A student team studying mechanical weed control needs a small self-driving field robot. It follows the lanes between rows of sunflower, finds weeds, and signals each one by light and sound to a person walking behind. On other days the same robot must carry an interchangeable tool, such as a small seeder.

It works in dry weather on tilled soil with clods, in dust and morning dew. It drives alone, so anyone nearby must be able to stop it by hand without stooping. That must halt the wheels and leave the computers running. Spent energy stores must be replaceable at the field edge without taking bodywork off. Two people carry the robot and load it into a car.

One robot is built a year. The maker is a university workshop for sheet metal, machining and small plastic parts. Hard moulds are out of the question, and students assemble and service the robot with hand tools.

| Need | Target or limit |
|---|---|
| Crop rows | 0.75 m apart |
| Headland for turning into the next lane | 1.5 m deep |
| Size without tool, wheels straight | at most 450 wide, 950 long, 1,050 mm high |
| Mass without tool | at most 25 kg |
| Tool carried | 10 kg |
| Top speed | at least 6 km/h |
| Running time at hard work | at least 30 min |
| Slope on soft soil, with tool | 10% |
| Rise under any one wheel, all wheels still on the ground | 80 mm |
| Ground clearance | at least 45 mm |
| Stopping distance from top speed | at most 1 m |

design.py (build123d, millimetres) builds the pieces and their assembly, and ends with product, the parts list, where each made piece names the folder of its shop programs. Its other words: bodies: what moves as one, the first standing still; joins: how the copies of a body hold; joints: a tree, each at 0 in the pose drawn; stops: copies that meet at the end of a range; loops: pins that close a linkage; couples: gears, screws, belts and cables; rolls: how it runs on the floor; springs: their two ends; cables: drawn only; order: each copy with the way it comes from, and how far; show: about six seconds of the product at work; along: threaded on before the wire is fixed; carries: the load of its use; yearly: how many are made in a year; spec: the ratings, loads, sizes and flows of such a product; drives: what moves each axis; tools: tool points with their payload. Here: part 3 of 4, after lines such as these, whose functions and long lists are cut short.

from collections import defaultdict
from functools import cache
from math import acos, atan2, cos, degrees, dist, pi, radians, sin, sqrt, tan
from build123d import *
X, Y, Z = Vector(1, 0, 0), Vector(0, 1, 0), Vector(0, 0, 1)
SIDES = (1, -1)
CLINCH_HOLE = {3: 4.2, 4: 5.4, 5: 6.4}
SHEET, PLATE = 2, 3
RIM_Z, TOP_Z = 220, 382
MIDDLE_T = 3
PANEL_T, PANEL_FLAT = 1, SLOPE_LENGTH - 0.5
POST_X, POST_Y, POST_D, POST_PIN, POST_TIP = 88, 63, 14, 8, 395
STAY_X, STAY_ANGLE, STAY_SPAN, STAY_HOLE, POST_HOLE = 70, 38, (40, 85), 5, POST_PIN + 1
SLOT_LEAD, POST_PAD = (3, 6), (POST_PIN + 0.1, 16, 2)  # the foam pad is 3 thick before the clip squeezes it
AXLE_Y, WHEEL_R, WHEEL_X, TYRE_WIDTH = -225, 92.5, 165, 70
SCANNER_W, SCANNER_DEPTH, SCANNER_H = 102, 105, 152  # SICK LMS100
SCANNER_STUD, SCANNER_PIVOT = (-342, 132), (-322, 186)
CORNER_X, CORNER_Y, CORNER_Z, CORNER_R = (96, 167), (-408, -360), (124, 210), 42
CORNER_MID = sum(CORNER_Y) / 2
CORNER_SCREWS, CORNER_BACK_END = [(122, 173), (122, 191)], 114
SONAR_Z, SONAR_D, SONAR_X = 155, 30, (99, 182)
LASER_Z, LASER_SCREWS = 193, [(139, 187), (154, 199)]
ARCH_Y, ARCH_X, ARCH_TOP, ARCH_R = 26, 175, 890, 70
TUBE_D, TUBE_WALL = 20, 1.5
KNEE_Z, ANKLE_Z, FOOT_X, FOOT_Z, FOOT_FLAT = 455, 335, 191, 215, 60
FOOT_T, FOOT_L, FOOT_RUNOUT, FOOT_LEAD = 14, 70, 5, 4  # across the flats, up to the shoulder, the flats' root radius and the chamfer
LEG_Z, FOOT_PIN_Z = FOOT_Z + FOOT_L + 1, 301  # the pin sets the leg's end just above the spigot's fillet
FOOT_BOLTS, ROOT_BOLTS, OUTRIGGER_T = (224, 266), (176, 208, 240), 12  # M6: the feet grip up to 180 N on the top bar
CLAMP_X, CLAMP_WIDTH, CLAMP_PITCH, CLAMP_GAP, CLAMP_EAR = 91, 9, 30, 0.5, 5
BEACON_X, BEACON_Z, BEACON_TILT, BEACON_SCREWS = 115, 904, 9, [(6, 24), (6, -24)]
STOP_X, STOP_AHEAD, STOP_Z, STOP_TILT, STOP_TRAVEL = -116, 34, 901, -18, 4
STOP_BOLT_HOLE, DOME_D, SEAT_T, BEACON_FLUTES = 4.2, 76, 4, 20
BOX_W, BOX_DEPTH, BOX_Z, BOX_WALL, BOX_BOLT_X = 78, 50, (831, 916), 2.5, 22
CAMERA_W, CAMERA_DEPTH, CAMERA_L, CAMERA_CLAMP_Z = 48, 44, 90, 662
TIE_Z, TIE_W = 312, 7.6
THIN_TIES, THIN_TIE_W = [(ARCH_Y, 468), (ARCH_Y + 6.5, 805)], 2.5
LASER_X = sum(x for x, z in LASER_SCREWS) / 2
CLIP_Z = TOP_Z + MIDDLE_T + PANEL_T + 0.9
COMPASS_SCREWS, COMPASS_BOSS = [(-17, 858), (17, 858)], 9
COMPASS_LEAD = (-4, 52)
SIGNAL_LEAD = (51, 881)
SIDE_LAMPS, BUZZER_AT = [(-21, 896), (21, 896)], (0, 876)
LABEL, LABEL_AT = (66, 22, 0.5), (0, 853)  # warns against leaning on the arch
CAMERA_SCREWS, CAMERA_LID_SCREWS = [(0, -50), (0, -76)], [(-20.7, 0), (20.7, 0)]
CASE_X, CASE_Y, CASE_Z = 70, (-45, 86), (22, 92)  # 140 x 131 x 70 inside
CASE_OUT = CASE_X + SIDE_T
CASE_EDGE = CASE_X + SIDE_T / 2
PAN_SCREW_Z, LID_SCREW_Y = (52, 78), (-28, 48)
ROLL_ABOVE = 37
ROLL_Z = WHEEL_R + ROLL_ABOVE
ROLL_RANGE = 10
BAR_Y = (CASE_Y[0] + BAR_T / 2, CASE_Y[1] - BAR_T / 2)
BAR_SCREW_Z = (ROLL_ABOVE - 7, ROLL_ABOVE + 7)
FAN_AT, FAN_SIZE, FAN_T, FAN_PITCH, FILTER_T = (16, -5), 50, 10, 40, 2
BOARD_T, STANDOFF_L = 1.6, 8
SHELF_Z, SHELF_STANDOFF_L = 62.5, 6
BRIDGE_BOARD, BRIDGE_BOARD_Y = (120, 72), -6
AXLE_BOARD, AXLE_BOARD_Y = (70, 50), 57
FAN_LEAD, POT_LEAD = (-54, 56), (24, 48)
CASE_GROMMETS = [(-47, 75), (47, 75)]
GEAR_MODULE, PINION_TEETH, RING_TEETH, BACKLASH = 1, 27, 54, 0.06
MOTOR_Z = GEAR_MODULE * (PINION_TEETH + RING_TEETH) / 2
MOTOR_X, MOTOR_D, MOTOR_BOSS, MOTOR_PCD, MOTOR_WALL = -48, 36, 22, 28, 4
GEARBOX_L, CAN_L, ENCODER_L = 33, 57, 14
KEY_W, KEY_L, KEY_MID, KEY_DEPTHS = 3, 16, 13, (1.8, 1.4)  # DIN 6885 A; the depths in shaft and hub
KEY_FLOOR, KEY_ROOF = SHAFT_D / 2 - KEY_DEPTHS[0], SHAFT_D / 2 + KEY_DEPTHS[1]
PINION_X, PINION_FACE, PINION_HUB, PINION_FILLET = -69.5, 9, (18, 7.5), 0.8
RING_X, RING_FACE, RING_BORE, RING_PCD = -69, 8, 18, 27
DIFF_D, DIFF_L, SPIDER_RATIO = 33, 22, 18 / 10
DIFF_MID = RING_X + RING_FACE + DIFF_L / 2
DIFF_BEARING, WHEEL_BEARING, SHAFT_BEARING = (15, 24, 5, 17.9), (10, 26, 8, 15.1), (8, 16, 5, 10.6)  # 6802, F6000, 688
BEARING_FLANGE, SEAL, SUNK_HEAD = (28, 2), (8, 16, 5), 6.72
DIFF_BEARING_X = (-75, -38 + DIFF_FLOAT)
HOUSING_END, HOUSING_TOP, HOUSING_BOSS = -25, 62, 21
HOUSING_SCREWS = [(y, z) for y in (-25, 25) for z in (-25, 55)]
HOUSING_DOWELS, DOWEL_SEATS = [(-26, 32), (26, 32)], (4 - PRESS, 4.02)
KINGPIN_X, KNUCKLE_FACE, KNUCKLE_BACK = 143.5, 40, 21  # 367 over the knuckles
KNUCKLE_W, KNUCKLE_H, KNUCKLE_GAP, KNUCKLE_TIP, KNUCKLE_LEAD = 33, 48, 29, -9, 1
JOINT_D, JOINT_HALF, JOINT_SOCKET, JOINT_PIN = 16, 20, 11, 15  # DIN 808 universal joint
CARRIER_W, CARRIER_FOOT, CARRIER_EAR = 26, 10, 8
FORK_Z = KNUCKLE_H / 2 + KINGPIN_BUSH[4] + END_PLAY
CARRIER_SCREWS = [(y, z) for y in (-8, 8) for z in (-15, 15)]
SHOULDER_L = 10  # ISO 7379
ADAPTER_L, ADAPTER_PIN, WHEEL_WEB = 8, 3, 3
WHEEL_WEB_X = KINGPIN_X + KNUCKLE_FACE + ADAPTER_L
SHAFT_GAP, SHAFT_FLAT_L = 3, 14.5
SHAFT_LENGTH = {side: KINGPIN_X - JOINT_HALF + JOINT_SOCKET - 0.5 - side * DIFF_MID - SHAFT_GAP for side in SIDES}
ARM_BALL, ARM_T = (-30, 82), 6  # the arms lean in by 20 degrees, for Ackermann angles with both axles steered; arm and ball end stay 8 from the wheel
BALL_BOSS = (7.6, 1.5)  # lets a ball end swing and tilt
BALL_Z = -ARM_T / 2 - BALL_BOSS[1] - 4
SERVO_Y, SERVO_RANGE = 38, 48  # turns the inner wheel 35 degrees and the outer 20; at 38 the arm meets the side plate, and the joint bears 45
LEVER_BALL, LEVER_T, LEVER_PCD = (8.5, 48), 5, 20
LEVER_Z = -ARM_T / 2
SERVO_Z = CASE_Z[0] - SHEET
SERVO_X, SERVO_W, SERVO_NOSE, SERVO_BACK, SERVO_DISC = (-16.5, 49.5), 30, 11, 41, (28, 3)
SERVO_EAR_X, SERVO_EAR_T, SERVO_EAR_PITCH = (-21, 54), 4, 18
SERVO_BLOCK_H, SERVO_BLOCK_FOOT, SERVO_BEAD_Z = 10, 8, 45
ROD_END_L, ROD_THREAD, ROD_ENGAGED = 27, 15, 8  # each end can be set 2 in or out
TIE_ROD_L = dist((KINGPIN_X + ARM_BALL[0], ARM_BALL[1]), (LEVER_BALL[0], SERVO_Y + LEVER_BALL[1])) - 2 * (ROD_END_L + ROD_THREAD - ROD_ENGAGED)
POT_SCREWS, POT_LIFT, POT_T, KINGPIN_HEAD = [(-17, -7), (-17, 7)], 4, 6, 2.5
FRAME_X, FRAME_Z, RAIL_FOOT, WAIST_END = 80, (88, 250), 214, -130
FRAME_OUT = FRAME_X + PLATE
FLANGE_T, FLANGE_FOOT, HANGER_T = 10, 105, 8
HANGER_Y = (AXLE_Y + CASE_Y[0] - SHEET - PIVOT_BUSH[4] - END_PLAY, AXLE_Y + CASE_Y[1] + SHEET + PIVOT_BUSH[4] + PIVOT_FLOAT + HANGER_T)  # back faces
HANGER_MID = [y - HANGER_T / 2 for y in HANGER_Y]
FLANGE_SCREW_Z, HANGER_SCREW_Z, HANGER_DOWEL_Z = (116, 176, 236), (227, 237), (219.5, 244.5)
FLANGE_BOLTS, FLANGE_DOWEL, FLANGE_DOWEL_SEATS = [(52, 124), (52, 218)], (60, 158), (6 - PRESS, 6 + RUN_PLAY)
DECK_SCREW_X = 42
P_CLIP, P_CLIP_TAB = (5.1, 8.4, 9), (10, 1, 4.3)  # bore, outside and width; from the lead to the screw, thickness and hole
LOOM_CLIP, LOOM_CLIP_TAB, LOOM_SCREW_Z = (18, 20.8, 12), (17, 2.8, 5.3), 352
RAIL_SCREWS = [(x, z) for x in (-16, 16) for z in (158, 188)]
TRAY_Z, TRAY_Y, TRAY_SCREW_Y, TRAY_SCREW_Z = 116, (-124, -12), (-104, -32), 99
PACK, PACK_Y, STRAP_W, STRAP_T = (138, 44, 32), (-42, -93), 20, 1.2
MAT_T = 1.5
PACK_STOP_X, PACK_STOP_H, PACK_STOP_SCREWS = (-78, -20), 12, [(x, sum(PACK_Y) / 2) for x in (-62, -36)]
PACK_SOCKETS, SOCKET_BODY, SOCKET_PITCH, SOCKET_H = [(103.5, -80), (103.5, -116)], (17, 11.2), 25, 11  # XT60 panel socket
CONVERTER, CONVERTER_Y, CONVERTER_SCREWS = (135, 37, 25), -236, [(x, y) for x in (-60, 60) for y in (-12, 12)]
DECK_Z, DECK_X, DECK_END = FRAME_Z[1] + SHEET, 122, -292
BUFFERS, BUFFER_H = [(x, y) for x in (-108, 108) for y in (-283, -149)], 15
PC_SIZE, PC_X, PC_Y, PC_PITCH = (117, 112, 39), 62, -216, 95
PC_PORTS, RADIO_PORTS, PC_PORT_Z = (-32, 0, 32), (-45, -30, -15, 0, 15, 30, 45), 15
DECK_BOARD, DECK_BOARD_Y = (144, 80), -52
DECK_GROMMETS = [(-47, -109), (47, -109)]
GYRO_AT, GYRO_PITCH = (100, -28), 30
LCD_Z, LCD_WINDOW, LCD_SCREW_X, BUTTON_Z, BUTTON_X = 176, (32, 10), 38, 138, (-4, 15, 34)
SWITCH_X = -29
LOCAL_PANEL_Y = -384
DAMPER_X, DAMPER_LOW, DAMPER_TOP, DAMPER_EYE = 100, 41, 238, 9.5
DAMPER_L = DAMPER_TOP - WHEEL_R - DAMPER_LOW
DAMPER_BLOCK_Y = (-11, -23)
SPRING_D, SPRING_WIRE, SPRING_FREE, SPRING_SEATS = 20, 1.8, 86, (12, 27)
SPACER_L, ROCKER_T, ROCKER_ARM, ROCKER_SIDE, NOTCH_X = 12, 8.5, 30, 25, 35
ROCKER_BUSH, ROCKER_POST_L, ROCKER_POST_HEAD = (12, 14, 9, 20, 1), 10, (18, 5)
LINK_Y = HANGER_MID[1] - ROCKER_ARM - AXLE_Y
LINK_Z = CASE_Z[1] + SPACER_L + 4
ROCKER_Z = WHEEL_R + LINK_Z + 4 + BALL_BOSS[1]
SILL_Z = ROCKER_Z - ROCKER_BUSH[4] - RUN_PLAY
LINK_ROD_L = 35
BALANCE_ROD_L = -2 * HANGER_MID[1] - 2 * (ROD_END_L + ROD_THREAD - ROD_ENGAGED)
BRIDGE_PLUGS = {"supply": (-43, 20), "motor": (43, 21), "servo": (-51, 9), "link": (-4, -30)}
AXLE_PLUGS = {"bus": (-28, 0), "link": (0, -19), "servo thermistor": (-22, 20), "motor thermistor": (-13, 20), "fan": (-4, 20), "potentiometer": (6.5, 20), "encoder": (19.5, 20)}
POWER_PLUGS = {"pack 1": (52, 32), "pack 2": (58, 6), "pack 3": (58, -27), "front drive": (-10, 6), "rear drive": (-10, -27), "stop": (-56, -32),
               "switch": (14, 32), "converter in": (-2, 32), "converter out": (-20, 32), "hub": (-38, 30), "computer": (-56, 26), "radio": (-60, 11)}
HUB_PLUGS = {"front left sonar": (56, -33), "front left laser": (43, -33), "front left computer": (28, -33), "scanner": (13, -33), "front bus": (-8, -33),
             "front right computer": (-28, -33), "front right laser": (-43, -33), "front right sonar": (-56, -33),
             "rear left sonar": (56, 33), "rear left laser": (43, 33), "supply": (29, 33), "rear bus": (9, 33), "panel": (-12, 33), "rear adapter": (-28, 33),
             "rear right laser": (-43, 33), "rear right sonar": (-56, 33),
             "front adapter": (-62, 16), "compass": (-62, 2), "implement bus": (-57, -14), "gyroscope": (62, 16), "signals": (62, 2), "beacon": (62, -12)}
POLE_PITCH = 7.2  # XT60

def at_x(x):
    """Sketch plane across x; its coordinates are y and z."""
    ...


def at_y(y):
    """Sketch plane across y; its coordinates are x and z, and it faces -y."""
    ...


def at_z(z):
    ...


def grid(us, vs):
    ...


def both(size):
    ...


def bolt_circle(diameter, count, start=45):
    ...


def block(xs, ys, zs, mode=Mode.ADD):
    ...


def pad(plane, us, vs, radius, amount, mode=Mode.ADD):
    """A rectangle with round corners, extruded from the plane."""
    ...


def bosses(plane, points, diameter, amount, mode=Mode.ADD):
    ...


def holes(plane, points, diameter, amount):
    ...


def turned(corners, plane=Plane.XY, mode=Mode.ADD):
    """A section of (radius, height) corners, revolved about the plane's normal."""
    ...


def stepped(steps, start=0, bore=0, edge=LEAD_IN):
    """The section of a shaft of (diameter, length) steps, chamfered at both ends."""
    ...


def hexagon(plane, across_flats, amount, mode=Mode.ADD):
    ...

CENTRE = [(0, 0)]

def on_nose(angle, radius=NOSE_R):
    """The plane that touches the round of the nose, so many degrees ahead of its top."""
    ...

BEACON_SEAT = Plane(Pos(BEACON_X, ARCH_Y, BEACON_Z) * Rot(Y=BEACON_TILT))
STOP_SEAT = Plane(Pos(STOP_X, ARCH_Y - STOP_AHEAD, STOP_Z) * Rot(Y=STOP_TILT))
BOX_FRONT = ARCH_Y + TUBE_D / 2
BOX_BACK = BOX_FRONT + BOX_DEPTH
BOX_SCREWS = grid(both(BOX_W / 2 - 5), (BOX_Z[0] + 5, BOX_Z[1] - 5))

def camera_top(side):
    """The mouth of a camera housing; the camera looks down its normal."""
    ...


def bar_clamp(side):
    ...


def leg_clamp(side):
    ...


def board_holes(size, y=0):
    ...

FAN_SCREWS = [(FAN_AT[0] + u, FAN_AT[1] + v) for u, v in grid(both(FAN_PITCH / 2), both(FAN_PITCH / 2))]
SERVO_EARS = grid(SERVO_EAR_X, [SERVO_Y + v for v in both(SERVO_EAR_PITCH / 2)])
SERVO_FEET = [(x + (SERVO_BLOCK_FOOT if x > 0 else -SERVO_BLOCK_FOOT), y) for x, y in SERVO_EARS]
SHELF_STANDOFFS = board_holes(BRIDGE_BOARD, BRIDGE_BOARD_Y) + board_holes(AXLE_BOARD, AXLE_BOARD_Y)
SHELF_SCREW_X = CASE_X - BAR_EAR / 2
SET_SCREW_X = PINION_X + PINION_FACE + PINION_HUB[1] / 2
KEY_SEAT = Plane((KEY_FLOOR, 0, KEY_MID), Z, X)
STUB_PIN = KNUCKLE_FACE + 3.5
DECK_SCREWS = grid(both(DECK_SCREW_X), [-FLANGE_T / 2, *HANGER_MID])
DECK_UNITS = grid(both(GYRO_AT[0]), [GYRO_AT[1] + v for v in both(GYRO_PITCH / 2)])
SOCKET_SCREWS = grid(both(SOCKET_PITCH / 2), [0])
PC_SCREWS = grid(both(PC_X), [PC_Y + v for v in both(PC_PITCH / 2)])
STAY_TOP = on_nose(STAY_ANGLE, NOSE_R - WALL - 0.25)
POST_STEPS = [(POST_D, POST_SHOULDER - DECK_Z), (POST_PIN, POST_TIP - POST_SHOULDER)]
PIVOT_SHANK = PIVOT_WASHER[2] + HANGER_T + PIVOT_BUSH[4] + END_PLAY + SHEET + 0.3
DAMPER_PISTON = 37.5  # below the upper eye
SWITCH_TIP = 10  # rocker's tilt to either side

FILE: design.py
def make_ring(bore, outside, width):
    with BuildPart() as ring:
        bosses(Plane.XY, CENTRE, outside, width)
        holes(Plane.XY, CENTRE, bore, width)
    return ring.part


def make_nut(d, across_flats, height, collar=0, flange=0):
    with BuildPart() as nut:
        hexagon(Plane.XY, across_flats, height)
        if flange:
            turned([(0, 0), (flange / 2, 0), (flange / 2, 1.2), (0.45 * across_flats, 2.4), (0, 2.4)])
        if collar:
            turned([(0, height), (0.47 * across_flats, height), (0.4 * across_flats, height + collar), (0, height + collar)])
        holes(Plane.XY, CENTRE, d, height + collar)
    return nut.part


def make_clinch_nut(d):
    with BuildPart() as nut:
        bosses(Plane.XY, CENTRE, {4: 7.9, 5: 8.7}[d], 2)
        bosses(Plane.XY, CENTRE, CLINCH_HOLE[d], -0.9)
        holes(at_z(2), CENTRE, d, -3)
    return nut.part


def make_inner_ring(bearing):
    return make_ring(bearing[0], bearing[3], bearing[2])


def make_outer_ring(bearing, flange=None):
    _, outside, width, split_d = bearing
    with BuildPart() as ring:
        bosses(Plane.XY, CENTRE, outside, width)
        if flange:
            bosses(Plane.XY, CENTRE, *flange)
        holes(Plane.XY, CENTRE, split_d + 0.06, width)
        for z, way in ((0, 0.3), (width, -0.3)):  # the seals lie below the faces
            holes(at_z(z), CENTRE, outside - 2.4, way)
    return ring.part


def make_bush(size):
    bore, seat, length, flange, thick = size
    with BuildPart() as bush:
        turned(stepped([(seat, length - thick), (flange, thick)], thick - length, bore + 0.04, 0.3))
    return bush.part


def make_shaft_seal():
    bore, outside, width = SEAL
    with BuildPart() as seal:
        turned([(outside / 2, 0), (outside / 2, width), (bore / 2 + 0.8, width), (bore / 2, 1.5), (bore / 2, 1), (bore / 2 + 1.4, 1), (bore / 2 + 1.8, width - 1.2),
                (outside / 2 - 1.2, width - 1.2), (outside / 2 - 1.2, 0)])
    return seal.part


def make_grommet(hole, bore, flange, pierced=0):
    with BuildPart() as grommet:
        turned(stepped([(flange, 2), (hole, SHEET), (flange, 2)], -SHEET - 2, bore, 0.8))
        if pierced:  # a skin that closes round the lead
            turned([(pierced / 2, -0.6), (bore / 2, -0.6), (bore / 2, -1.4), (pierced / 2, -1.4)])
    return grommet.part


def make_body_clip():
    wire, grip, loop, bend, y = 1.6, POST_PIN / 2 + 0.85, 3.84, 3.2, 5.12
    x = sqrt((grip + bend) ** 2 - y ** 2)
    back = -x - sqrt((bend + loop) ** 2 - (y - loop) ** 2)
    f, g, tip = loop / (loop + bend), grip / (grip + bend), 36 + back - loop - wire / 2
    with BuildPart() as clip:
        with BuildLine() as path:
            Line((tip, 0), (back, 0))
            arc = TangentArc((back, 0), (back + f * (-x - back), loop + f * (y - loop)), tangent=(-1, 0))
            for point in ((-g * x, g * y), (g * x, g * y), (x + 0.77 * bend, y - 0.64 * bend)):
                arc = TangentArc(arc @ 1, point, tangent=arc % 1)
        with BuildSketch(Plane((tip, 0, 0), z_dir=-X)):
            Circle(wire / 2)
        sweep(path=path.line)
    return clip.part


def make_stud(d, length):
    with BuildPart() as stud:
        turned(stepped([(d, length)], -length))
    return stud.part


def make_rubber_buffer():
    with BuildPart() as buffer:
        bosses(Plane.XY, CENTRE, 15, BUFFER_H)
        holes(Plane.XY, CENTRE, 4, 5)
        holes(at_z(BUFFER_H), CENTRE, 4, -5)
    return buffer.part


def make_compass():
    with BuildPart() as compass:
        pad(Plane.XY, both(21), both(11), 2, BOARD_T)
        block(both(3), both(3), (BOARD_T, 3))
        block(both(8), (5, 10), (BOARD_T, 7))
        holes(Plane.XY, [(x, 0) for x, _ in COMPASS_SCREWS], 3.2, BOARD_T)
    return compass.part


# ---------------------------------------------------------------- where each copy goes, and in which order

PLACES, BODIES = defaultdict(list), defaultdict(list, frame=[])
JOINS, JOINTS, LOOPS, COUPLES, STOPS, SPRINGS, DRIVES, WHEELS = [], [], [], [], [], [], [], []
HERE = [Location()]
HALVES = {"front": Location(), "rear": Rot(Z=180)}
PACK_COUNT = {"front": 1, "rear": 2}
MODULES = {end: half * Pos(0, AXLE_Y, WHEEL_R) for end, half in HALVES.items()}


def corner(end, side):
    """The name of a corner, as the robot drives."""
    return f"{end} {'left' if (side > 0) == (end == 'front') else 'right'}"


def on(plane, points, way=1):
    """Places on a plane, their z along its normal or against it."""
    return [Plane(plane.from_local_coords(point), plane.x_dir, plane.z_dir * way).location for point in points]


def along_x(x, way=1, y=0, z=0, up=Z):
    """The place of a round piece that lies across the robot."""
    return Plane((x, y, z), up, X * way).location


class Bench:
    """Pieces that are put together aside, in the coordinates of origin."""

    def __init__(self, name, origin=Location(), body="frame", steps=None):
        self.name, self.origin, self.body, self.steps = name, origin, body, [] if steps is None else steps

    def point(self, at):
        return [round(v, 4) for v in (self.origin * Pos(*at)).position]

    def way(self, way):
        return [round(v, 6) for v in (self.origin * Pos(*way)).position - self.origin.position]

    def aside(self, name, place=Location(), body=None):
        return Bench(f"{self.name} {name}".strip(), self.origin * place, body or self.body)

    def copy(self, piece, place, body=None):
        PLACES[piece].append(self.origin * place)
        BODIES[body or self.body].append(name := f"{piece}-{len(PLACES[piece])}")
        return name

    def step(self, copies, way, travel):
        self.steps.append({"put": copies, **({"from": self.way(way), "travel": travel} if self.steps else {})})
        return copies

    def put(self, piece, places=HERE, way=None, travel=40, body=None, into=None, by="press"):
        """Copies come from way, or else each along its own z; into names what they are joined to."""
        copies, batches = [self.copy(piece, place, body) for place in places], defaultdict(list)
        for name, place in zip(copies, places):
            batches[tuple(round(v, 6) + 0 for v in (Plane(place).z_dir if way is None else way))].append(name)
            JOINS.extend([[name, into, by]] if into else [])
        for batch_way, batch in batches.items():
            self.step(batch, batch_way, travel)
        return copies[0] if len(copies) == 1 else copies

    def detour(self, *moves):
        """Gives the last step several straight moves, from its place outward."""
        self.steps[-1] = {"put": self.steps[-1]["put"], "path": [self.way(move) for move in moves]}

    def unit(self, parts, way=Z, travel=40):
        """The (piece, place, body) parts of one bought unit, which go in together."""
        return self.step([self.copy(*part) for part in parts], way, travel)

    def take(self, other, way=Z, travel=60):
        self.steps.append({"group": other.name, "steps": other.steps})
        self.step([f"@{other.name}"], way, travel)

    def bearing(self, kind, place, turning, way, housing, travel=40):
        """The outer ring is pressed in; the inner is a sliding fit on its shaft."""
        outer, _ = self.unit([(f"{kind} bearing outer", place, None), (f"{kind} bearing inner", place, turning)], way, travel)
        JOINS.append([outer, housing, "press"])

    def joint(self, name, parent, child, at, axis, kind="hinge", **more):
        JOINTS.append({"name": name, "type": kind, "on": parent, "moves": child, "at": self.point(at), "axis": self.way(axis), **more})

    def loop(self, first, second, at, axis, **more):
        LOOPS.append({"between": [first, second], "at": self.point(at), "axis": self.way(axis), **more})


def linkage(bench, body, rod, offset, ends, ball_bodies):
    """A rod with a jam nut and a ball end on each thread, lying level between two points; its origin is offset from their middle."""
    a, b = (Vector(end) for end in ends)
    link = Bench(body, bench.origin, body)
    link.put(rod, [Plane((a + b) / 2, Z, b - a).offset(offset).location])
    for near, far, ball_body in ((a, b, ball_bodies[0]), (b, a, ball_bodies[1])):
        place, out = Plane(near, far - near, Z).location, (near - far).normalized()
        link.put("Thin nut M5", [place * along_x(ROD_END_L, up=Y)], out, 15)
        link.unit([("Rod end", place, None), ("Rod end ball", place, ball_body)], out, 15)
    return link


def build_gear_case(module, end):
    """Motor, pinion and differential in their closed, greased case."""
    case, pinion_body = f"{end} differential", f"{end} pinion"
    housing = module.put("Gear housing")
    module.put("Shaft seal", [along_x(HOUSING_END - SEAL[2])], travel=15, into=housing)
    module.bearing("Differential", along_x(DIFF_BEARING_X[1]), case, -X, housing, 45)
    face = along_x(MOTOR_X, -1, z=MOTOR_Z)
    gearbox, motor, _, shaft = module.unit([("Gearbox", face, None), ("Motor", face, None), ("Encoder", face, None), ("Gearbox shaft", face, pinion_body)], X, 50)
    module.put("Cap screw M3x10", [along_x(MOTOR_X - MOTOR_WALL, -1, y, MOTOR_Z + z) for y, z in bolt_circle(MOTOR_PCD, 4)])
    module.put("Motor thermistor", [Pos(5, 0, MOTOR_Z)], into=motor, by="glue")
    module.put("Pinion key", [face * KEY_SEAT.location], body=pinion_body, into=shaft)
    module.detour(Z * 3, -X * 30)
    pinion = module.put("Pinion", [along_x(PINION_X, z=MOTOR_Z)], -X, body=pinion_body)
    module.put("Set screw M4x4", [Pos(SET_SCREW_X, 0, MOTOR_Z + KEY_FLOOR + KEY_W + 4)], body=pinion_body)
    module.put("Set screw M6x6", [Pos(SET_SCREW_X, 0, HOUSING_TOP + 2)])

    differential = module.aside("differential", body=case)
    shafts, spiders = [f"{corner(end, side)} half shaft" for side in SIDES], [f"{end} {which} spider" for which in ("first", "second")]
    _, *gears = differential.unit([("Differential", along_x(DIFF_MID), None),
                                      *[("Differential output", along_x(DIFF_MID, side), body) for side, body in zip(SIDES, shafts)],
                                      *[("Spider gear", Plane((DIFF_MID, 0, 0), X, Z * side).location, body) for side, body in zip(SIDES, spiders)]])
    ring = differential.put("Ring gear", [along_x(RING_X)], -X)
    differential.put("Countersunk screw M3x12", on(at_x(RING_X), bolt_circle(RING_PCD, 4), -1))
    module.take(differential, -X)
    cover = module.aside("gear side")
    plate = cover.put("Gear side")
    cover.bearing("Differential", along_x(DIFF_BEARING_X[0], z=MOTOR_Z), pinion_body, X, plate)
    module.take(cover, -X)
    module.put("Dowel 4x16", on(at_x(-CASE_OUT), HOUSING_DOWELS), -X, into=housing)
    module.bearing("Differential", along_x(DIFF_BEARING_X[0]), case, -X, plate)
    module.put("Cap screw M4x16", on(at_x(-CASE_OUT), HOUSING_SCREWS, -1))

    module.joint(f"{end} drive", module.body, case, (DIFF_MID, 0, 0), X)
    module.joint(pinion_body, module.body, pinion_body, (MOTOR_X, 0, MOTOR_Z), X)
    COUPLES.append({"follows": pinion_body, "drive": f"{end} drive", "ratio": -RING_TEETH / PINION_TEETH, "between": [pinion, ring]})
    for side, spider, gear in zip(SIDES, spiders, gears[2:]):
        module.joint(spider, case, spider, (DIFF_MID, 0, side * 8), Z * side)
        COUPLES.append({"follows": spider, "drive": shafts[0], "ratio": -SPIDER_RATIO, "between": [gear, gears[0]], "unit": True})
    COUPLES.append({"follows": shafts[1], "drive": spiders[0], "ratio": 1 / SPIDER_RATIO, "between": gears[1:3], "unit": True})
    # 100 W at 10,400 rpm through 26:1 and 2:1 give 200 rpm at the wheels, or 7 km/h, and 4 N m after the gears' losses, at 12 A.
    # The axle board reads the bridge's shunt and limits the current to 25 A, which gives 9 N m.
    # With the implement, a 10% slope of soft soil asks 2.9 N m of each axle, and speeding up it at 1 m/s2 asks 4.4.
    # Stopped or switched off, each motor brakes into 0.39 ohm: 19 A at 7 km/h, which halts 32 kg in 0.5 m.
    # That is no parking brake: on firm ground it lets the robot creep down a 10% slope at 0.15 m/s.
    DRIVES.append({"joint": f"{end} drive", "by": [gearbox, shaft], "rated": 4, "peak": 9, "speed": 1200})


def build_pan(module, end):
    """The pan with its fan and steering servo."""
    floor, under, lever = at_z(CASE_Z[0]), at_z(CASE_Z[0] - SHEET), f"{end} steering lever"
    bench = module.aside("pan")
    pan = bench.put("Module pan")
    bench.put("Clinch nut M4", on(floor, FAN_SCREWS), travel=80, into=pan)
    bench.put("Small grommet", on(floor, [FAN_LEAD]), travel=80, into=pan, by="snap")
    fan = Pos(*FAN_AT, CASE_Z[0] - SHEET - FAN_T)
    bench.unit([("Fan frame", fan, None), ("Fan rotor", fan, f"{end} fan")], -Z)
    bench.put("Fan filter", [fan * Pos(Z=-FILTER_T)], -Z)
    bench.put("Fan guard", [fan * Pos(Z=-FILTER_T - SHEET)], -Z)
    bench.put("Button screw M4x20", on(under.offset(-FAN_T - FILTER_T - SHEET), FAN_SCREWS, -1))
    bench.put("Servo block", [Pos(x, SERVO_Y, CASE_Z[0]) * Rot(Z=180 * (x < 0)) for x in SERVO_EAR_X], travel=80)
    bench.put("Button screw M3x8", on(under, SERVO_FEET, -1))
    servo = Pos(0, SERVO_Y, SERVO_Z)
    servo_parts = bench.unit([("Servo", servo, None), ("Servo output", servo, lever)], -Z, 80)
    bench.put("Button screw M4x16", on(at_z(SERVO_Z - SERVO_EAR_T), SERVO_EARS, -1))
    bench.put("Servo thermistor", on(at_y(SERVO_Y + SERVO_W / 2), [(0, SERVO_BEAD_Z)], -1), Z, 60, into=servo_parts[0], by="glue")
    bench.put("Steering lever", [Pos(0, SERVO_Y, LEVER_Z)], -Z, body=lever)
    bench.put("Button screw M3x8", on(Plane((0, SERVO_Y, LEVER_Z)), bolt_circle(LEVER_PCD, 4), -1), body=lever)
    module.take(bench, -Z, 130)
    for y, way in ((CASE_Y[0] - SHEET, 1), (CASE_Y[1] + SHEET, -1)):
        module.put("Button screw M4x8", on(at_y(y), grid(both(CASE_EDGE), PAN_SCREW_Z), way))

    module.joint(f"{end} fan", module.body, f"{end} fan", fan.position, Z)
    module.joint(f"{end} steering", module.body, lever, servo.position, Z, range=both(SERVO_RANGE))
    # Steering at a stand with the implement asks 2.1 N m at friction 0.7, and 3.1 with the lugs bedded in; 400 N on one tyre give 5.2.
    DRIVES.append({"joint": f"{end} steering", "by": servo_parts, "rated": 2.2, "peak": 6.4, "speed": 300})
    return pan


def build_corner(module, end, side):
    """Carrier, knuckle, jointed half shaft and tie rod of one wheel."""
    name, out = corner(end, side), X * side
    knuckle_body, shaft_body, cross_body, wheel_body = (f"{name} {part}" for part in ("knuckle", "half shaft", "cross", "wheel"))
    hand, kingpin = Rot(Z=90 - 90 * side), Vector(side * KINGPIN_X, 0, 0)
    outboard = lambda x, way=1, up=Y: along_x(side * (KINGPIN_X + x), side * way, up=up)
    pin = lambda x, way: Plane(kingpin + out * x - way * JOINT_D / 2, z_dir=way).location

    fork = Bench(f"{name} carrier", module.origin * hand, module.body)
    carrier = fork.put("Carrier")
    fork.bearing("Shaft", along_x(1 - DIFF_BEARING_X[0]), shaft_body, -X, carrier)
    fork.put("Kingpin bush", [on(at_z(up * FORK_Z), [(KINGPIN_X, 0)], -up)[0] for up in SIDES], travel=15, into=carrier)
    module.take(fork, out, 20)
    module.put("Cap screw M4x16", on(at_x(side * (CASE_OUT + CARRIER_FOOT)), CARRIER_SCREWS, side), travel=90)

    shaft = Bench(shaft_body, module.origin, shaft_body)
    shaft.unit([("Joint yoke", outboard(0, -1, Z), None), ("Joint cross", outboard(0), cross_body), ("Joint yoke", outboard(0), wheel_body)])
    half_shaft = shaft.put("Long half shaft" if side > 0 else "Short half shaft", [along_x(DIFF_MID + side * SHAFT_GAP, side)], -out, 20)
    shaft.put("Cross pin 3x16", [pin(-JOINT_PIN, Z)], into=half_shaft)
    stub = shaft.put("Stub axle", [outboard(0)], travel=20, body=wheel_body)
    shaft.put("Cross pin 3x16", [pin(JOINT_PIN, Y)], body=wheel_body, into=stub)

    hub = Bench(knuckle_body, module.origin, knuckle_body)
    knuckle = hub.put("Knuckle", [Pos(kingpin) * Rot(Y=90 - 90 * side)])
    hub.bearing("Wheel", outboard(KNUCKLE_BACK), wheel_body, -out, knuckle, 65)
    hub.put("Bearing spacer", [outboard(KNUCKLE_BACK + WHEEL_BEARING[2])], body=wheel_body)
    hub.bearing("Wheel", outboard(KNUCKLE_FACE, -1), wheel_body, out, knuckle)
    module.take(shaft, out, SHAFT_LENGTH[side] + 30)
    module.take(hub, out, 100)
    module.put("Cross pin 3x16", [pin(STUB_PIN, -Y)], body=wheel_body, into=stub)
    module.put("Wheel adapter", [outboard(KNUCKLE_FACE)], body=wheel_body)
    upper, lift = ("Sensor kingpin", SHOULDER_L) if side > 0 else ("Shoulder screw", 0)
    module.put("Shoulder screw", on(at_z(-KNUCKLE_H / 2), [(kingpin.X, 0)], -1), body=knuckle_body)
    module.put(upper, [Pos(kingpin.X, 0, KNUCKLE_H / 2 + lift)], body=knuckle_body)
    if side > 0:
        seat = Pos(KINGPIN_X, 0, FORK_Z + CARRIER_EAR)
        module.put("Potentiometer seat", [seat])
        module.unit([("Potentiometer", seat * Pos(Z=POT_LIFT), None), ("Potentiometer rotor", seat * Pos(Z=POT_LIFT), knuckle_body)])
        module.put("Button screw M3x16", on(Plane(seat).offset(POT_LIFT + POT_T), POT_SCREWS))

    lever, rod = f"{end} steering lever", f"{name} tie rod"
    at_lever, at_arm = Vector(side * LEVER_BALL[0], SERVO_Y + LEVER_BALL[1], BALL_Z), kingpin + Vector(side * ARM_BALL[0], ARM_BALL[1], BALL_Z)
    module.take(linkage(module, rod, "Tie rod", -TIE_ROD_L / 2, (at_lever, at_arm), (lever, knuckle_body)), -Z, 50)
    module.put("Cap screw M5x14", [Pos(at_lever - Z * 4) * Rot(X=180)], body=lever)
    module.put("Cap screw M5x14", [Pos(at_arm - Z * 4) * Rot(X=180)], body=knuckle_body)

    module.joint(f"{name} kingpin", module.body, knuckle_body, kingpin, Z)
    module.joint(shaft_body, f"{end} differential", shaft_body, (DIFF_MID + side * 12, 0, 0), X)
    module.joint(cross_body, shaft_body, cross_body, kingpin, Z)
    module.joint(f"{name} outer yoke", cross_body, wheel_body, kingpin + Y * 6, Y)
    module.loop(knuckle_body, wheel_body, kingpin + out * 30, X)  # the wheel bearings
    module.joint(rod, lever, rod, at_lever, Z)
    module.loop(rod, knuckle_body, at_arm, Z, type="ball")


def build_module(end):
    module = Bench(f"{end} module", MODULES[end], f"{end} axle")
    build_gear_case(module, end)
    module.put("Pivot bar", [Pos(0, y, ROLL_ABOVE) * Rot(Z=180 * (y > 0)) for y in BAR_Y], Z, 80)
    module.put("Cap screw M4x16", on(at_x(-CASE_OUT), grid(BAR_Y, BAR_SCREW_Z), -1))
    plate = module.put("Plain side", way=X)
    module.put("Small grommet", on(at_x(CASE_X + SHEET), [POT_LEAD]), into=plate, by="snap")
    module.put("Cap screw M4x16", on(at_x(CASE_OUT), grid(BAR_Y, BAR_SCREW_Z)))
    pan = build_pan(module, end)
    for side in SIDES:
        build_corner(module, end, side)
    bench, boards = module.aside("shelf"), at_z(SHELF_Z + SHELF_STANDOFF_L)
    shelf = bench.put("Board shelf", [Pos(Z=SHELF_Z)])
    bench.put("Standoff M3x6", on(at_z(SHELF_Z), SHELF_STANDOFFS), -Z, into=shelf)
    bench.put("Bridge board", on(boards, [(0, BRIDGE_BOARD_Y)]))
    bench.put("Axle board", on(boards, [(0, AXLE_BOARD_Y)]))
    bench.put("Button screw M3x6", on(boards.offset(BOARD_T), SHELF_STANDOFFS))
    module.take(bench, Z, 40)
    module.put("Button screw M4x8", on(at_z(SHELF_Z + SHEET), grid(both(SHELF_SCREW_X), BAR_Y)))
    module.put("Case grommet", on(at_y(CASE_Y[1] + SHEET), CASE_GROMMETS, -1), into=pan, by="snap")
    module.put("Module lid", [Pos(Z=CASE_Z[1])])
    module.put("Button screw M4x8", on(at_z(CASE_Z[1] + SHEET), grid(both(CASE_EDGE), LID_SCREW_Y)))
    return module


def build_frame_half(end):
    half = Bench(f"{end} frame half", HALVES[end])
    flange = half.put("Centre flange")
    half.put("Dowel 6x16", on(at_y(1 - FLANGE_T), [FLANGE_DOWEL], -1), into=flange)
    for side in SIDES:
        half.put("Frame side", [Pos(X=FRAME_X if side > 0 else -FRAME_OUT)], X * side)
        half.put("Cap screw M5x12", on(at_x(side * FRAME_OUT), grid([-FLANGE_T / 2], FLANGE_SCREW_Z), side))
    for y, place in zip(HANGER_MID, (Pos(Y=HANGER_Y[0]), Pos(Y=HANGER_Y[1] - HANGER_T) * Rot(Z=180))):
        hanger = half.put("Hanger", [place], Z, 150)
        for side in SIDES:
            half.put("Dowel 4x10", on(at_x(side * FRAME_OUT), grid([y], HANGER_DOWEL_Z), -side), X * side, into=hanger)
        half.put("Pivot bush", [place * on(at_y(0), [(0, ROLL_Z)], -1)[0]], travel=20, into=hanger)
    bench = half.aside("tray")
    tray = bench.put("Battery tray")
    for side in SIDES:
        bench.put("Clinch nut M4", on(at_x(side * (FRAME_X - SHEET)), grid(TRAY_SCREW_Y, [TRAY_SCREW_Z]), -side), travel=10, into=tray)
    bench.put("Pack stop", [Pos(Z=TRAY_Z)])
    bench.put("Tapping screw 2.9x9.5", on(at_z(TRAY_Z - SHEET), PACK_STOP_SCREWS, -1))
    half.take(bench, -Z, 50)
    for side in SIDES:
        outer, inner = at_x(side * FRAME_OUT), at_x(side * FRAME_X)
        half.put("Cap screw M4x12", on(outer, grid(HANGER_MID, HANGER_SCREW_Z), side))
        half.put("Button screw M4x8", on(outer, grid(TRAY_SCREW_Y, [TRAY_SCREW_Z]), side))
        half.put("Damper block", [Pos(0, AXLE_Y, DAMPER_TOP) * Rot(Y=90 - 90 * side)], X * side)
        half.put("Cap screw M4x12", on(inner, [(AXLE_Y + y, DAMPER_TOP) for y in DAMPER_BLOCK_Y], -side))
        if end == "rear":
            half.put("Outrigger", [Pos(Y=-ARCH_Y) * Rot(Z=90 - 90 * side)], X * side)
            half.put("Cap screw M6x16", on(inner, grid([-ARCH_Y], ROOT_BOLTS), -side))
    return half


def hang_module(robot, end):
    """A module goes up between its hangers and gets its pivot pins and dampers."""
    axle, here = f"{end} axle", Bench(end, MODULES[end], steps=robot.steps)
    here.take(build_module(end), -Z, 130)
    outer, head = here.aside("outer pivot", body=axle), at_y(CASE_Y[0] - PIVOT_SHANK)
    outer.put("Pivot pin", on(head, [(0, ROLL_ABOVE)]))
    outer.put("Nylon washer M10", on(head, [(0, ROLL_ABOVE)], -1))
    here.take(outer, -Y, 35)
    here.put("Pivot pin", on(at_y(CASE_Y[1] + PIVOT_SHANK), [(0, ROLL_ABOVE)], -1), travel=35, body=axle)
    here.joint(f"{end} roll", "frame", axle, (0, sum(CASE_Y) / 2, ROLL_ABOVE), Y, **({"range": both(ROLL_RANGE)} if end == "front" else {}))
    for side in SIDES:
        name = corner(end, side)
        body, rod, low = f"{name} damper", f"{name} damper rod", Vector(side * DAMPER_X, 0, DAMPER_LOW)
        top = low + Z * DAMPER_L
        *pair, spring = here.unit([("Damper body", Pos(top), body), ("Damper rod", Pos(low), rod), ("Damper spring", Pos(low + Z * SPRING_SEATS[0]), rod)])
        here.detour(X * side * 14, Z * 3 + Y * 20, X * side * 10 + Z * 160)
        here.put("Shoulder screw", [Plane(top - Y * SHOULDER_L / 2, z_dir=Y).location])
        here.put("Shoulder screw", [Plane(low - Y * side * SHOULDER_L / 2, z_dir=Y * side).location], body=axle)
        here.joint(body, "frame", body, top, Y)
        here.joint(rod, body, rod, top - Z * DAMPER_PISTON, Z, "slide")
        here.loop(rod, axle, low, Y)
        SPRINGS.append({"copy": spring, "from": [rod, here.point(low + Z * SPRING_SEATS[0])], "to": [body, here.point(top - Z * SPRING_SEATS[1])]})
        if end == "front":
            STOPS.append({"joint": "front roll", "at": side * ROLL_RANGE, "between": pair})


def link_axles(robot):
    """A rocker in each half and the rod between them make the axles roll against each other, so that the body takes their mean."""
    pivot, stud = Vector(0, HANGER_MID[1], ROCKER_Z), Vector(CASE_EDGE, AXLE_Y + LINK_Y, WHEEL_R + LINK_Z)
    tip, rockers = Vector(0, stud.Y, stud.Z), [f"{end} rocker" for end in HALVES]
    for (end, half), body in zip(HALVES.items(), rockers):
        here, bench, link, axle = Bench(end, half, steps=robot.steps), Bench(body, half, body), f"{end} balance link", f"{end} axle"
        rocker = bench.put("Balance rocker", [Pos(pivot)])
        bench.put("Rocker bush", [Pos(pivot) * Rot(X=180)], into=rocker)
        bench.take(linkage(bench, link, f"Stud M5x{LINK_ROD_L}", LINK_ROD_L / 2, (tip, stud), (body, axle)), -Z, 20)
        bench.put("Cap screw M5x16", [Pos(tip - Z * 4) * Rot(X=180)])
        here.put("Ball spacer", [Pos(stud - Z * (4 + SPACER_L))], Z, 70, body=axle)
        here.take(bench)
        here.detour(Z * 3, -X * 3, Z * 80)
        here.put("Rocker post", [Pos(0, pivot.Y, SILL_Z)])
        here.put("Cap screw M5x25", [Pos(0, pivot.Y, SILL_Z + ROCKER_POST_L + ROCKER_POST_HEAD[1])])
        here.put("Hex bolt M5x30", [Pos(stud + Z * 4)], travel=80, body=axle)  # a spanner reaches it from the side, to change a module
        here.joint(body, "frame", body, pivot, Z)
        here.joint(link, body, link, tip, X, "ball")
        here.loop(link, axle, stud, Z, type="ball")
    ends = [Vector(ROCKER_SIDE, side * pivot.Y, ROCKER_Z + ROCKER_T + BALL_BOSS[1] + 4) for side in SIDES]
    robot.take(linkage(robot, "balance rod", "Balance rod", -BALANCE_ROD_L / 2, ends, rockers))
    for at, body in zip(ends, rockers):
        robot.put("Cap screw M5x16", [Pos(at + Z * 4)], body=body)
    robot.joint("balance rod", rockers[0], "balance rod", ends[0], Z)
    robot.loop("balance rod", rockers[1], ends[1], Z, type="ball")


def fit_wheels(robot, end):
    for side in SIDES:
        name = f"{corner(end, side)} wheel"
        here, place = Bench(name, MODULES[end], name, robot.steps), along_x(side * WHEEL_X, side, up=Y)
        _, tyre = here.unit([("Rim", place, None), ("Tyre", along_x(side * WHEEL_X, 1 if end == "front" else -1), None)], X * side, 80)
        here.put("Wheel nut", [along_x(side * (WHEEL_WEB_X + WHEEL_WEB), side)])
        WHEELS.append([f"{end} drive", tyre])

def fit_deck(robot, end):
    top, under, bench = at_z(DECK_Z), at_z(FRAME_Z[1]), Bench(f"{end} deck", HALVES[end])
    deck = bench.put("Deck")
    bench.put("Clinch nut M4", on(STAY_TOP.offset(-SHEET), grid(both(STAY_X), [0]), -1), travel=10, into=deck)
    corners = board_holes(DECK_BOARD, DECK_BOARD_Y)
    bench.put("Standoff M3x8", on(under, corners), -Z, into=deck)
    bench.put("Grommet", on(top, DECK_GROMMETS), into=deck, by="snap")
    bench.put("Hub board" if end == "front" else "Power board", on(under.offset(STANDOFF_L), [(0, DECK_BOARD_Y)]))
    bench.put("Button screw M3x6", on(under.offset(STANDOFF_L + BOARD_T), corners))
    bench.put("Gyroscope" if end == "front" else "Satellite receiver", on(top, [GYRO_AT]))
    bench.put("CAN adapter", on(top, [(-GYRO_AT[0], GYRO_AT[1])]))
    bench.put("Button screw M3x6", on(under, DECK_UNITS, -1))
    for place in on(top, PACK_SOCKETS[:PACK_COUNT[end]]):
        bench.put("Pack socket", [place])
        bench.put("Button screw M3x6", on(Plane(place).offset(-SHEET), SOCKET_SCREWS, -1))
    if end == "rear":
        bench.put("Converter", on(under, [(0, CONVERTER_Y)]), -Z)
        bench.put("Button screw M3x6", on(Plane((0, CONVERTER_Y, DECK_Z)), CONVERTER_SCREWS))
    bench.put("Body post", on(top, grid(both(POST_X), [-POST_Y])))
    bench.put("Cap screw M5x12", on(under, grid(both(POST_X), [-POST_Y]), -1))
    for side in SIDES:
        flank = along_x(side * (POST_X - POST_D / 2), -side, -POST_Y, LOOM_SCREW_Z)
        bench.put("Loom clip", [flank])
        bench.put("Button screw M5x12", [flank * Pos(Z=LOOM_CLIP_TAB[1])])
    bench.put("Rubber buffer", on(top, BUFFERS))
    bench.put("Button screw M4x6", on(under, BUFFERS, -1))
    tray, shelf = bench.aside("tray"), top.offset(BUFFER_H)
    tray.put("Computer tray", on(shelf, CENTRE))
    tray.put("Mini PC", on(shelf.offset(SHEET), [(-PC_X, PC_Y)]))
    tray.put("Mini PC" if end == "front" else "Radio", on(shelf.offset(SHEET), [(PC_X, PC_Y)]))
    tray.put("Button screw M3x6", on(shelf, PC_SCREWS, -1))
    bench.take(tray, Z, 140)
    bench.put("Button screw M4x6", on(shelf.offset(SHEET), BUFFERS), travel=60)
    here = Bench(end, HALVES[end], steps=robot.steps)
    here.take(bench, Z, 40)
    at_nose = grid(both(DECK_SCREW_X), HANGER_MID[:1])
    here.put("Cable clamp", [Pos(x, y, DECK_Z) * Rot(Z=180 * (x < 0)) for x, y in at_nose], -Y, 25)
    here.put("Button screw M4x10", [Pos(*at, DECK_Z + P_CLIP_TAB[1] * (at in at_nose)) for at in DECK_SCREWS], travel=60)


def fit_rail(robot, end):
    """The scanner hangs in the front rail, the local panel in the rear one."""
    here, cheek = Bench(end, HALVES[end], steps=robot.steps), SCANNER_W / 2 + PLATE
    here.put("Sensor rail", way=-Y, travel=80)
    here.put("Cap screw M5x10", on(at_y(HANGER_Y[0] - HANGER_T - PLATE), RAIL_SCREWS), travel=140)
    if end == "front":
        here.unit([(part, Location(), None) for part in ("Scanner", "Scanner hood", "Scanner display", "Scanner cap")], -Y, 120)
        here.put("Scanner guard", way=-Z, travel=150)
        for side in SIDES:
            here.put("Button screw M5x12", on(at_x(side * (cheek + PLATE)), [SCANNER_PIVOT], side))
            here.put("Stud M5x30", on(at_x(side * (SCANNER_W / 2 + 21)), [SCANNER_STUD], side), travel=20)
            here.put("Wing nut", [along_x(side * (cheek + PLATE), side, *SCANNER_STUD, up=Y if side > 0 else Z)], travel=32)
        return
    bench, face = Bench("local panel", HALVES[end]), at_y(LOCAL_PANEL_Y)
    panel = bench.put("Local panel")
    for side in SIDES:
        bench.put("Clinch nut M5", on(at_x(side * (SCANNER_W / 2 - SHEET)), [SCANNER_STUD, SCANNER_PIVOT], -side), travel=10, into=panel)
    bench.put("Display", on(face.offset(-SHEET), [(0, LCD_Z)]), Y, 80)
    bench.put("Button screw M3x6", on(face, grid(both(LCD_SCREW_X), [LCD_Z])))
    bench.put("Panel button", on(face, grid(BUTTON_X, [BUTTON_Z])))
    bench.put("Panel nut", on(face.offset(-SHEET), grid(BUTTON_X, [BUTTON_Z]), -1), travel=80)
    seat = face.shift_origin((SWITCH_X, LOCAL_PANEL_Y, BUTTON_Z))
    pair = bench.unit([("Main switch", seat.location, None), ("Main switch rocker", seat.location * Rot(X=-2 * SWITCH_TIP), "main switch")], -Y)
    JOINS.append([pair[0], panel, "snap"])
    bench.joint("main switch", "frame", "main switch", seat.origin, X, range=[0, 2 * SWITCH_TIP], holds_by=pair)
    here.take(bench, -Y, 110)
    for side in SIDES:
        here.put("Button screw M5x12", on(at_x(side * cheek), [SCANNER_STUD, SCANNER_PIVOT], side))


def fit_corner_sensors(robot, end):
    here, back = Bench(end, HALVES[end], steps=robot.steps), at_y(CORNER_Y[1])
    for side in SIDES:
        bench = Bench(f"{corner(end, side)} sensors", HALVES[end])
        handed = lambda points: [(side * x, z) for x, z in points]
        bracket = bench.put("Corner bracket right" if side > 0 else "Corner bracket left")
        bench.put("Clinch nut M4", on(back.offset(SHEET), handed(CORNER_SCREWS)), travel=10, into=bracket)
        bench.put("Point laser", [Plane((side * LASER_X, CORNER_Y[1] - SHEET, LASER_Z), X * side, -Y).location], Z)
        bench.put("Button screw M3x8", on(back, handed(LASER_SCREWS), -1))
        barrel, sonar = along_x(side * CORNER_X[1], side, CORNER_MID, SONAR_Z), bench.aside("sonar")
        sonar.put("Sonar", [barrel])
        sonar.put("Sonar nut", [barrel * Pos(Z=-SHEET - 4)])
        bench.take(sonar, X * -side, 95)
        bench.put("Sonar nut", [barrel])
        here.take(bench, -Y, 20)
        here.put("Button screw M4x8", on(back.offset(-PLATE), handed(CORNER_SCREWS), -1))


def fit_packs(robot):
    """The packs slide in from the side and plug in under the deck's edge, with the covers on."""
    for number, (end, count) in enumerate(PACK_COUNT.items(), 1):
        here, tray = Bench(end, HALVES[end], steps=robot.steps), f"Battery tray-{number}"
        for y, socket in zip(PACK_Y[:count], PACK_SOCKETS):
            here.put("Pack mat", [Pos(0, y, TRAY_Z)], X, 160, into=tray, by="glue")
            pack = here.put("Battery pack", [Pos(0, y, TRAY_Z + MAT_T)], X, 160)
            strap = here.copy("Battery strap", Pos(0, y, TRAY_Z))
            robot.steps.append({"put": [strap], "in_place": "tied"})
            JOINS.extend([strap, held, "tie"] for held in (pack, tray))  # closed by hooks and loops
            here.put("Pack plug", [Pos(*socket, DECK_Z)], -Z, into=pack.replace("Battery pack", "Pack socket"))  # gripped by its sprung contacts


def fit_end_cover(robot, end):
    bench, here = Bench(f"{end} cover", HALVES[end]), Bench(end, HALVES[end], steps=robot.steps)
    bench.put("End panel", way=on_nose(STAY_ANGLE).z_dir, into=bench.put("End cover"), by="glue")
    here.take(bench, -Y, 380)
    here.put("Cover screw", on(on_nose(STAY_ANGLE).offset(PANEL_T), grid(both(STAY_X), [0])))


def fit_covers(robot):
    """The arch stays on: the front cover slides off, then the middle cover lifts clear of the outriggers and follows it, below the arch's knees."""
    robot.put("Post pad", [place * Pos(Z=POST_STEPS[0][1]) for place in PLACES["Body post"]])
    robot.put("Post cone", [place * Pos(Z=POST_PAD[2]) for place in PLACES["Post pad"]])
    fit_end_cover(robot, "rear")
    bench = Bench("middle cover")
    bench.put("Middle panel", [Pos(Z=TOP_Z + MIDDLE_T)], into=bench.put("Middle cover"), by="glue")
    robot.take(bench)
    robot.detour(Z * 60, -Y * 520)
    fit_end_cover(robot, "front")
    for number, place in enumerate(PLACES["Body post"], 1):
        x, y, _ = place.position
        robot.put("Body clip", [Pos(x, y, CLIP_Z) * Rot(Z=180 * (x > 0))], X * (x / POST_X), 30, into=f"Body post-{number}", by="clamp")


def build_camera(side):
    top, bench = camera_top(side), Bench(f"{corner('front', side)} camera")
    housing = bench.put("Camera housing right" if side > 0 else "Camera housing left")
    inside = Bench(bench.name, top.location, steps=bench.steps)
    inside.put("Camera", travel=140)
    inside.put("Button screw M3x12", on(at_y(CAMERA_DEPTH / 2), CAMERA_SCREWS, -1))
    inside.unit([(part, Pos(Z=-CAMERA_L - 1), None) for part in ("Lens mount", "Lens barrel", "Lens glass")], -Z)
    lid = inside.aside("lid")
    lid.put("Camera lid")
    lid.put("Cable gland", [Pos(Z=BOX_WALL)])
    lid.put("Gland nut", [Rot(X=180)])
    inside.take(lid)
    inside.put("Tapping screw 2.9x9.5", on(at_z(BOX_WALL), CAMERA_LID_SCREWS), travel=60)
    return bench, housing


def build_arch():
    arch = Bench("arch")
    tube = arch.put("Arch")
    for side in SIDES:  # two-part epoxy fills the play round each spigot; the pin clocks and holds the foot
        foot = arch.put("Arch foot", [Pos(side * FOOT_X, ARCH_Y, FOOT_Z)], -Z, 60, into=tube, by="glue")
        pin = arch.put("Spring pin 4x20", on(at_x(side * (FOOT_X + TUBE_D / 2)), [(ARCH_Y, FOOT_PIN_Z)], side))
        JOINS.extend([pin, part, "press"] for part in (foot, tube))

    def clamp(plane, held):
        cap = arch.put("Clamp cap", [plane.location], -plane.z_dir, 25)
        arch.put("Tapping screw 2.9x13", on(plane.offset(-CLAMP_EAR), grid([0], both(CLAMP_PITCH / 2)), -1), travel=20)
        JOINS.extend([part, tube, "clamp"] for part in (cap, held))

    stop = Bench("stop button")
    stop.put("Stop seat")
    _, *pair = stop.unit([(part, STOP_SEAT.location, None) for part in ("Stop collar", "Stop switch")] + [("Stop head", STOP_SEAT.location, "stop button")], STOP_SEAT.z_dir)
    stop.put("Stop nut", on(STOP_SEAT.offset(-SEAT_T), CENTRE, -1))
    stop.joint("stop button", "frame", "stop button", STOP_SEAT.origin, STOP_SEAT.z_dir, "slide", range=[-STOP_TRAVEL, 0], holds_by=pair)
    STOPS.extend({"joint": "stop button", "at": at, "between": pair} for at in (-STOP_TRAVEL, 0))
    arch.take(stop, Z, 60)
    arch.put("Stop saddle", [bar_clamp(-1).location], -Z, 25)
    arch.put("Button screw M4x35", on(bar_clamp(-1).offset(TUBE_D / 2 + SEAT_T), CENTRE), travel=50)
    arch.put("Lock nut M4", on(bar_clamp(-1).offset(-TUBE_D / 2 - SEAT_T), CENTRE, -1), travel=20)

    beacon = Bench("beacon")
    seat = beacon.put("Beacon seat")
    beacon.put("Beacon", [BEACON_SEAT.location])
    beacon.put("Button screw M4x8", on(BEACON_SEAT.offset(-PLATE), BEACON_SCREWS, -1))
    arch.take(beacon, Z, 40)
    clamp(bar_clamp(1), seat)

    for side in SIDES:
        camera, housing = build_camera(side)
        arch.take(camera, X * -side, 40)
        clamp(leg_clamp(side), housing)

    floor, back = at_y(BOX_FRONT + BOX_WALL), at_y(BOX_BACK + BOX_WALL)
    box = Bench("compass box")
    box.put("Compass box")
    for place in on(at_z(BOX_Z[0]), [COMPASS_LEAD], -1) + on(at_x(BOX_W / 2), [SIGNAL_LEAD]):
        box.put("Cable gland", [place])
        box.put("Gland nut", [place * Pos(Z=-BOX_WALL) * Rot(X=180)])
        box.detour(Plane(place).z_dir * -7, Y * BOX_DEPTH)
    arch.take(box, Y, 40)
    arch.put("Tapping screw 2.9x9.5", on(floor, grid(both(BOX_BOLT_X), [ARCH_TOP]), -1), travel=70)
    arch.put("Compass", on(floor.offset(-COMPASS_BOSS), [(0, COMPASS_SCREWS[0][1])], -1), travel=60)
    arch.put("Tapping screw 2.9x9.5", on(floor.offset(-COMPASS_BOSS - BOARD_T), COMPASS_SCREWS, -1), travel=60)
    lid = Bench("compass lid")
    lid.put("Warning label", on(back, [LABEL_AT], -1), into=lid.put("Compass lid"), by="glue")
    lid.put("Side lamp", on(back, SIDE_LAMPS, -1))
    lid.put("Buzzer", on(back, [BUZZER_AT], -1))
    lid.put("Panel nut", on(at_y(BOX_BACK), [*SIDE_LAMPS, BUZZER_AT]))
    arch.take(lid, Y, 40)
    arch.put("Tapping screw 2.9x9.5", on(back, BOX_SCREWS, -1))
    return arch, tube


def build_robot():
    robot = Bench("")
    for end in HALVES:
        robot.take(build_frame_half(end), Y, 30)
    for end, half in HALVES.items():
        Bench(end, half, steps=robot.steps).put("Cap screw M6x20", on(at_y(-FLANGE_T), FLANGE_BOLTS), travel=25)
    for end in HALVES:
        hang_module(robot, end)
    link_axles(robot)
    for fit in (fit_deck, fit_rail, fit_corner_sensors, fit_wheels):
        for end in HALVES:
            fit(robot, end)
    arch, tube = build_arch()
    robot.take(arch, Z, 190)
    for side in SIDES:
        robot.put("Button screw M6x25", on(at_x(side * (FOOT_X + FOOT_T / 2)), grid([ARCH_Y], FOOT_BOLTS), side))
    ties = [robot.copy("Cable tie", Pos(x, ARCH_Y, TIE_Z)) for x in both(FOOT_X)] + [robot.copy("Thin tie", Pos(x, y, z)) for x in both(ARCH_X) for y, z in THIN_TIES]
    robot.steps.append({"put": ties, "in_place": "tied"})
    JOINS.extend([tie, tube, "tie"] for tie in ties)
    fit_covers(robot)
    fit_packs(robot)
    return robot.steps


ORDER = build_robot()


# ---------------------------------------------------------------- cables

CABLES = []
DARK, PALE, RED, GREY, NETWORK = "black rubber", "light grey plastic", "red plastic", "grey plastic", "blue plastic"
CORE, BEND_RADIUS = 1.2, 3.4  # the radius is so many diameters
LOW, MID = 300, 325  # the levels at which short leads cross over the decks
LOOM_X, LOOM_Z = POST_X - POST_D / 2 - LOOM_CLIP[1] / 2, LOOM_SCREW_Z - LOOM_CLIP_TAB[0]
LOOM_PLACES = {side: iter(CENTRE + bolt_circle(LOOM_CLIP[0] - 5.4, 6, 0)) for side in SIDES}
UNDER_TRAY = DECK_Z + BUFFER_H / 2


def run(*points, origin=Location(), body="frame"):
    return [(body, (origin * Pos(*point)).position) for point in points]


def cable(d, finish, corners):
    """A cable along straight runs, bent round at each corner."""
    through, last = [], len(corners) - 2
    for k, ((body, a), (next_body, b)) in enumerate(zip(corners, corners[1:])):
        way = (b - a).normalized()
        bends = [way.get_angle(a - corners[k - 1][1]) if k else 0, way.get_angle(corners[k + 2][1] - b) if k < last else 0]
        start, end = (BEND_RADIUS * d * tan(radians(bend / 2)) for bend in bends)
        straight = [(body, a + way * start), (next_body, b - way * end)]
        through += [[owner, [round(v, 2) for v in point], [round(v, 4) for v in way]] for owner, point in straight]
    CABLES.append({"d": d, "finish": finish, "through": through})


def twin(corners, apart, finishes=(RED, DARK)):
    """Two single cores side by side."""
    for side, finish in zip(SIDES, finishes):
        cable(CORE, finish, [(body, point + apart * side / 2) for body, point in corners])


def over(level, first, second, by=()):
    """Two runs that rise to one level and meet there."""
    start, end = (tuple(points[-1][1])[:2] for points in (first, second))
    return [*first, *run(*[(x, y, level) for x, y in (start, *by, end)]), *reversed(second)]


def in_loom(side, first, second):
    """Long leads lie in a loom on each side, which the clips on the body posts carry."""
    (u, v), start, end = next(LOOM_PLACES[side]), first[-1][1].Y, second[-1][1].Y
    held = [y + reach for y in both(POST_Y) if min(start, end) < y < max(start, end) for reach in both(18)]
    return over(LOOM_Z + v, first, second, grid([side * (LOOM_X + u)], sorted(held, reverse=start > end)))


def deck_plug(end, plugs, name):
    u, v = plugs[name]
    return run((u, DECK_BOARD_Y + v, FRAME_Z[1] + STANDOFF_L + BOARD_T), origin=HALVES[end])


def hub(name):
    return deck_plug("front", HUB_PLUGS, name)


def power(name):
    return deck_plug("rear", POWER_PLUGS, name)


def port(end, x):
    """A socket in the back of a computer or the radio."""
    y, z = PC_Y + PC_SIZE[1] / 2 - 3, DECK_Z + BUFFER_H + SHEET + PC_PORT_Z
    return run((x, y, z), (x, y + 30, z), origin=HALVES[end])


def from_nose(end, *points):
    """Leads from the corners climb to the deck and pass under the computer tray, inside the packs' sockets."""
    x, y, _ = points[-1]
    return run(*points, (x, y, UNDER_TRAY), (x - 12 if x > 0 else x + 12, -115, UNDER_TRAY), origin=HALVES[end])


def through_clamp(end, *points):
    """The leads from the middle of the nose are held at the deck's edge."""
    x, z = (DECK_SCREW_X - P_CLIP_TAB[0]) * (1 if points[-1][0] > 0 else -1), DECK_Z + P_CLIP[1] / 2
    return run(*points, (x, points[-1][1], z), (x, -119, z), origin=HALVES[end])


def wire_module(end):
    """The leads rise through the shelf's windows and come down on their plugs."""
    inside = lambda *points: run(*points, origin=MODULES[end], body=f"{end} axle")
    face, can_end = SHELF_Z + SHELF_STANDOFF_L + BOARD_T, MOTOR_X + GEARBOX_L + CAN_L
    bridge, axle = ({name: (u, y + v) for name, (u, v) in plugs.items()} for plugs, y in ((BRIDGE_PLUGS, BRIDGE_BOARD_Y), (AXLE_PLUGS, AXLE_BOARD_Y)))

    def hoop(plug, level, window, foot):
        return [(*plug, face), (*plug, level), (*window, level), (*window, foot)]

    x, y = bridge["motor"]
    plus, minus, pole_z, tag = x + POLE_PITCH / 2, x - POLE_PITCH / 2, face + 4, can_end + 7
    cable(3, RED, inside((plus, y, pole_z), (plus, 60, pole_z), (63, 60, MOTOR_Z), (63, 15.5, MOTOR_Z), (tag, 15.5, MOTOR_Z)))
    cable(3, DARK, inside((minus, y, pole_z), (minus, 56, pole_z), (53, 56, 57), (53, -15.5, 57), (tag - 1, -15.5, MOTOR_Z + 2)))
    cable(4, GREY, inside(*hoop(bridge["link"], 87, axle["link"], face)))
    cable(3, DARK, inside(*hoop(bridge["servo"], 89, (-58, 46), 55), (-32, SERVO_Y, 55), (SERVO_X[0], SERVO_Y, 55)))
    cable(3, GREY, inside(*hoop(axle["encoder"], 85, (58, 52), MOTOR_Z), (can_end + ENCODER_L + 2, 6, MOTOR_Z)))
    twin(inside(*hoop(axle["motor thermistor"], 84, (-54, 63), 60), (-28, 0, 60), (1, 0, 60)), Vector(1.4, 2), (PALE, PALE))
    twin(inside(*hoop(axle["servo thermistor"], 82, (-54, 70), SERVO_BEAD_Z), (0, 68, SERVO_BEAD_Z), (0, SERVO_Y + SERVO_W / 2 + 3, SERVO_BEAD_Z)), Vector(2, 1.4), (PALE, PALE))
    twin(inside(*hoop(axle["fan"], 86, FAN_LEAD, 12), (-21, 30, 12), (-21, 12, 12), (FAN_AT[0] - FAN_SIZE / 2, 12, 12)), Vector(2, 1.4))
    pot = (KINGPIN_X - 22, 4, FORK_Z + CARRIER_EAR + POT_LIFT + POT_T / 2)
    cable(3, DARK, inside(*hoop(axle["potentiometer"], 89, (58, 46), POT_LEAD[1]), (58, *POT_LEAD), (92, *POT_LEAD), (110, 15, pot[2]), pot))

    def to_deck(side):
        """Out of the case, round a slack loop for the axle's roll, and up through the deck."""
        (x, z), (_, y) = CASE_GROMMETS[side > 0], DECK_GROMMETS[side > 0]
        return inside((x, CASE_Y[1] - 19, z), (x, CASE_Y[1] + 12, z)) + run((x, y + 22, WHEEL_R + z + 4), (x, y + 22, 205), (x, y, 235), origin=HALVES[end])

    x, y = bridge["supply"]
    supply = inside((x, y, pole_z), (x, y + 34, pole_z)) + to_deck(-1), power(f"{end} drive")
    bus = inside((*axle["bus"], face), (*axle["bus"], 88), (5, 62, 88)) + to_deck(1), hub(f"{end} bus")
    cable(6, RED, in_loom(-1, *supply) if end == "front" else over(MID - 12, *supply))
    cable(5, GREY, over(MID - 12, *bus) if end == "front" else in_loom(-1, *bus))
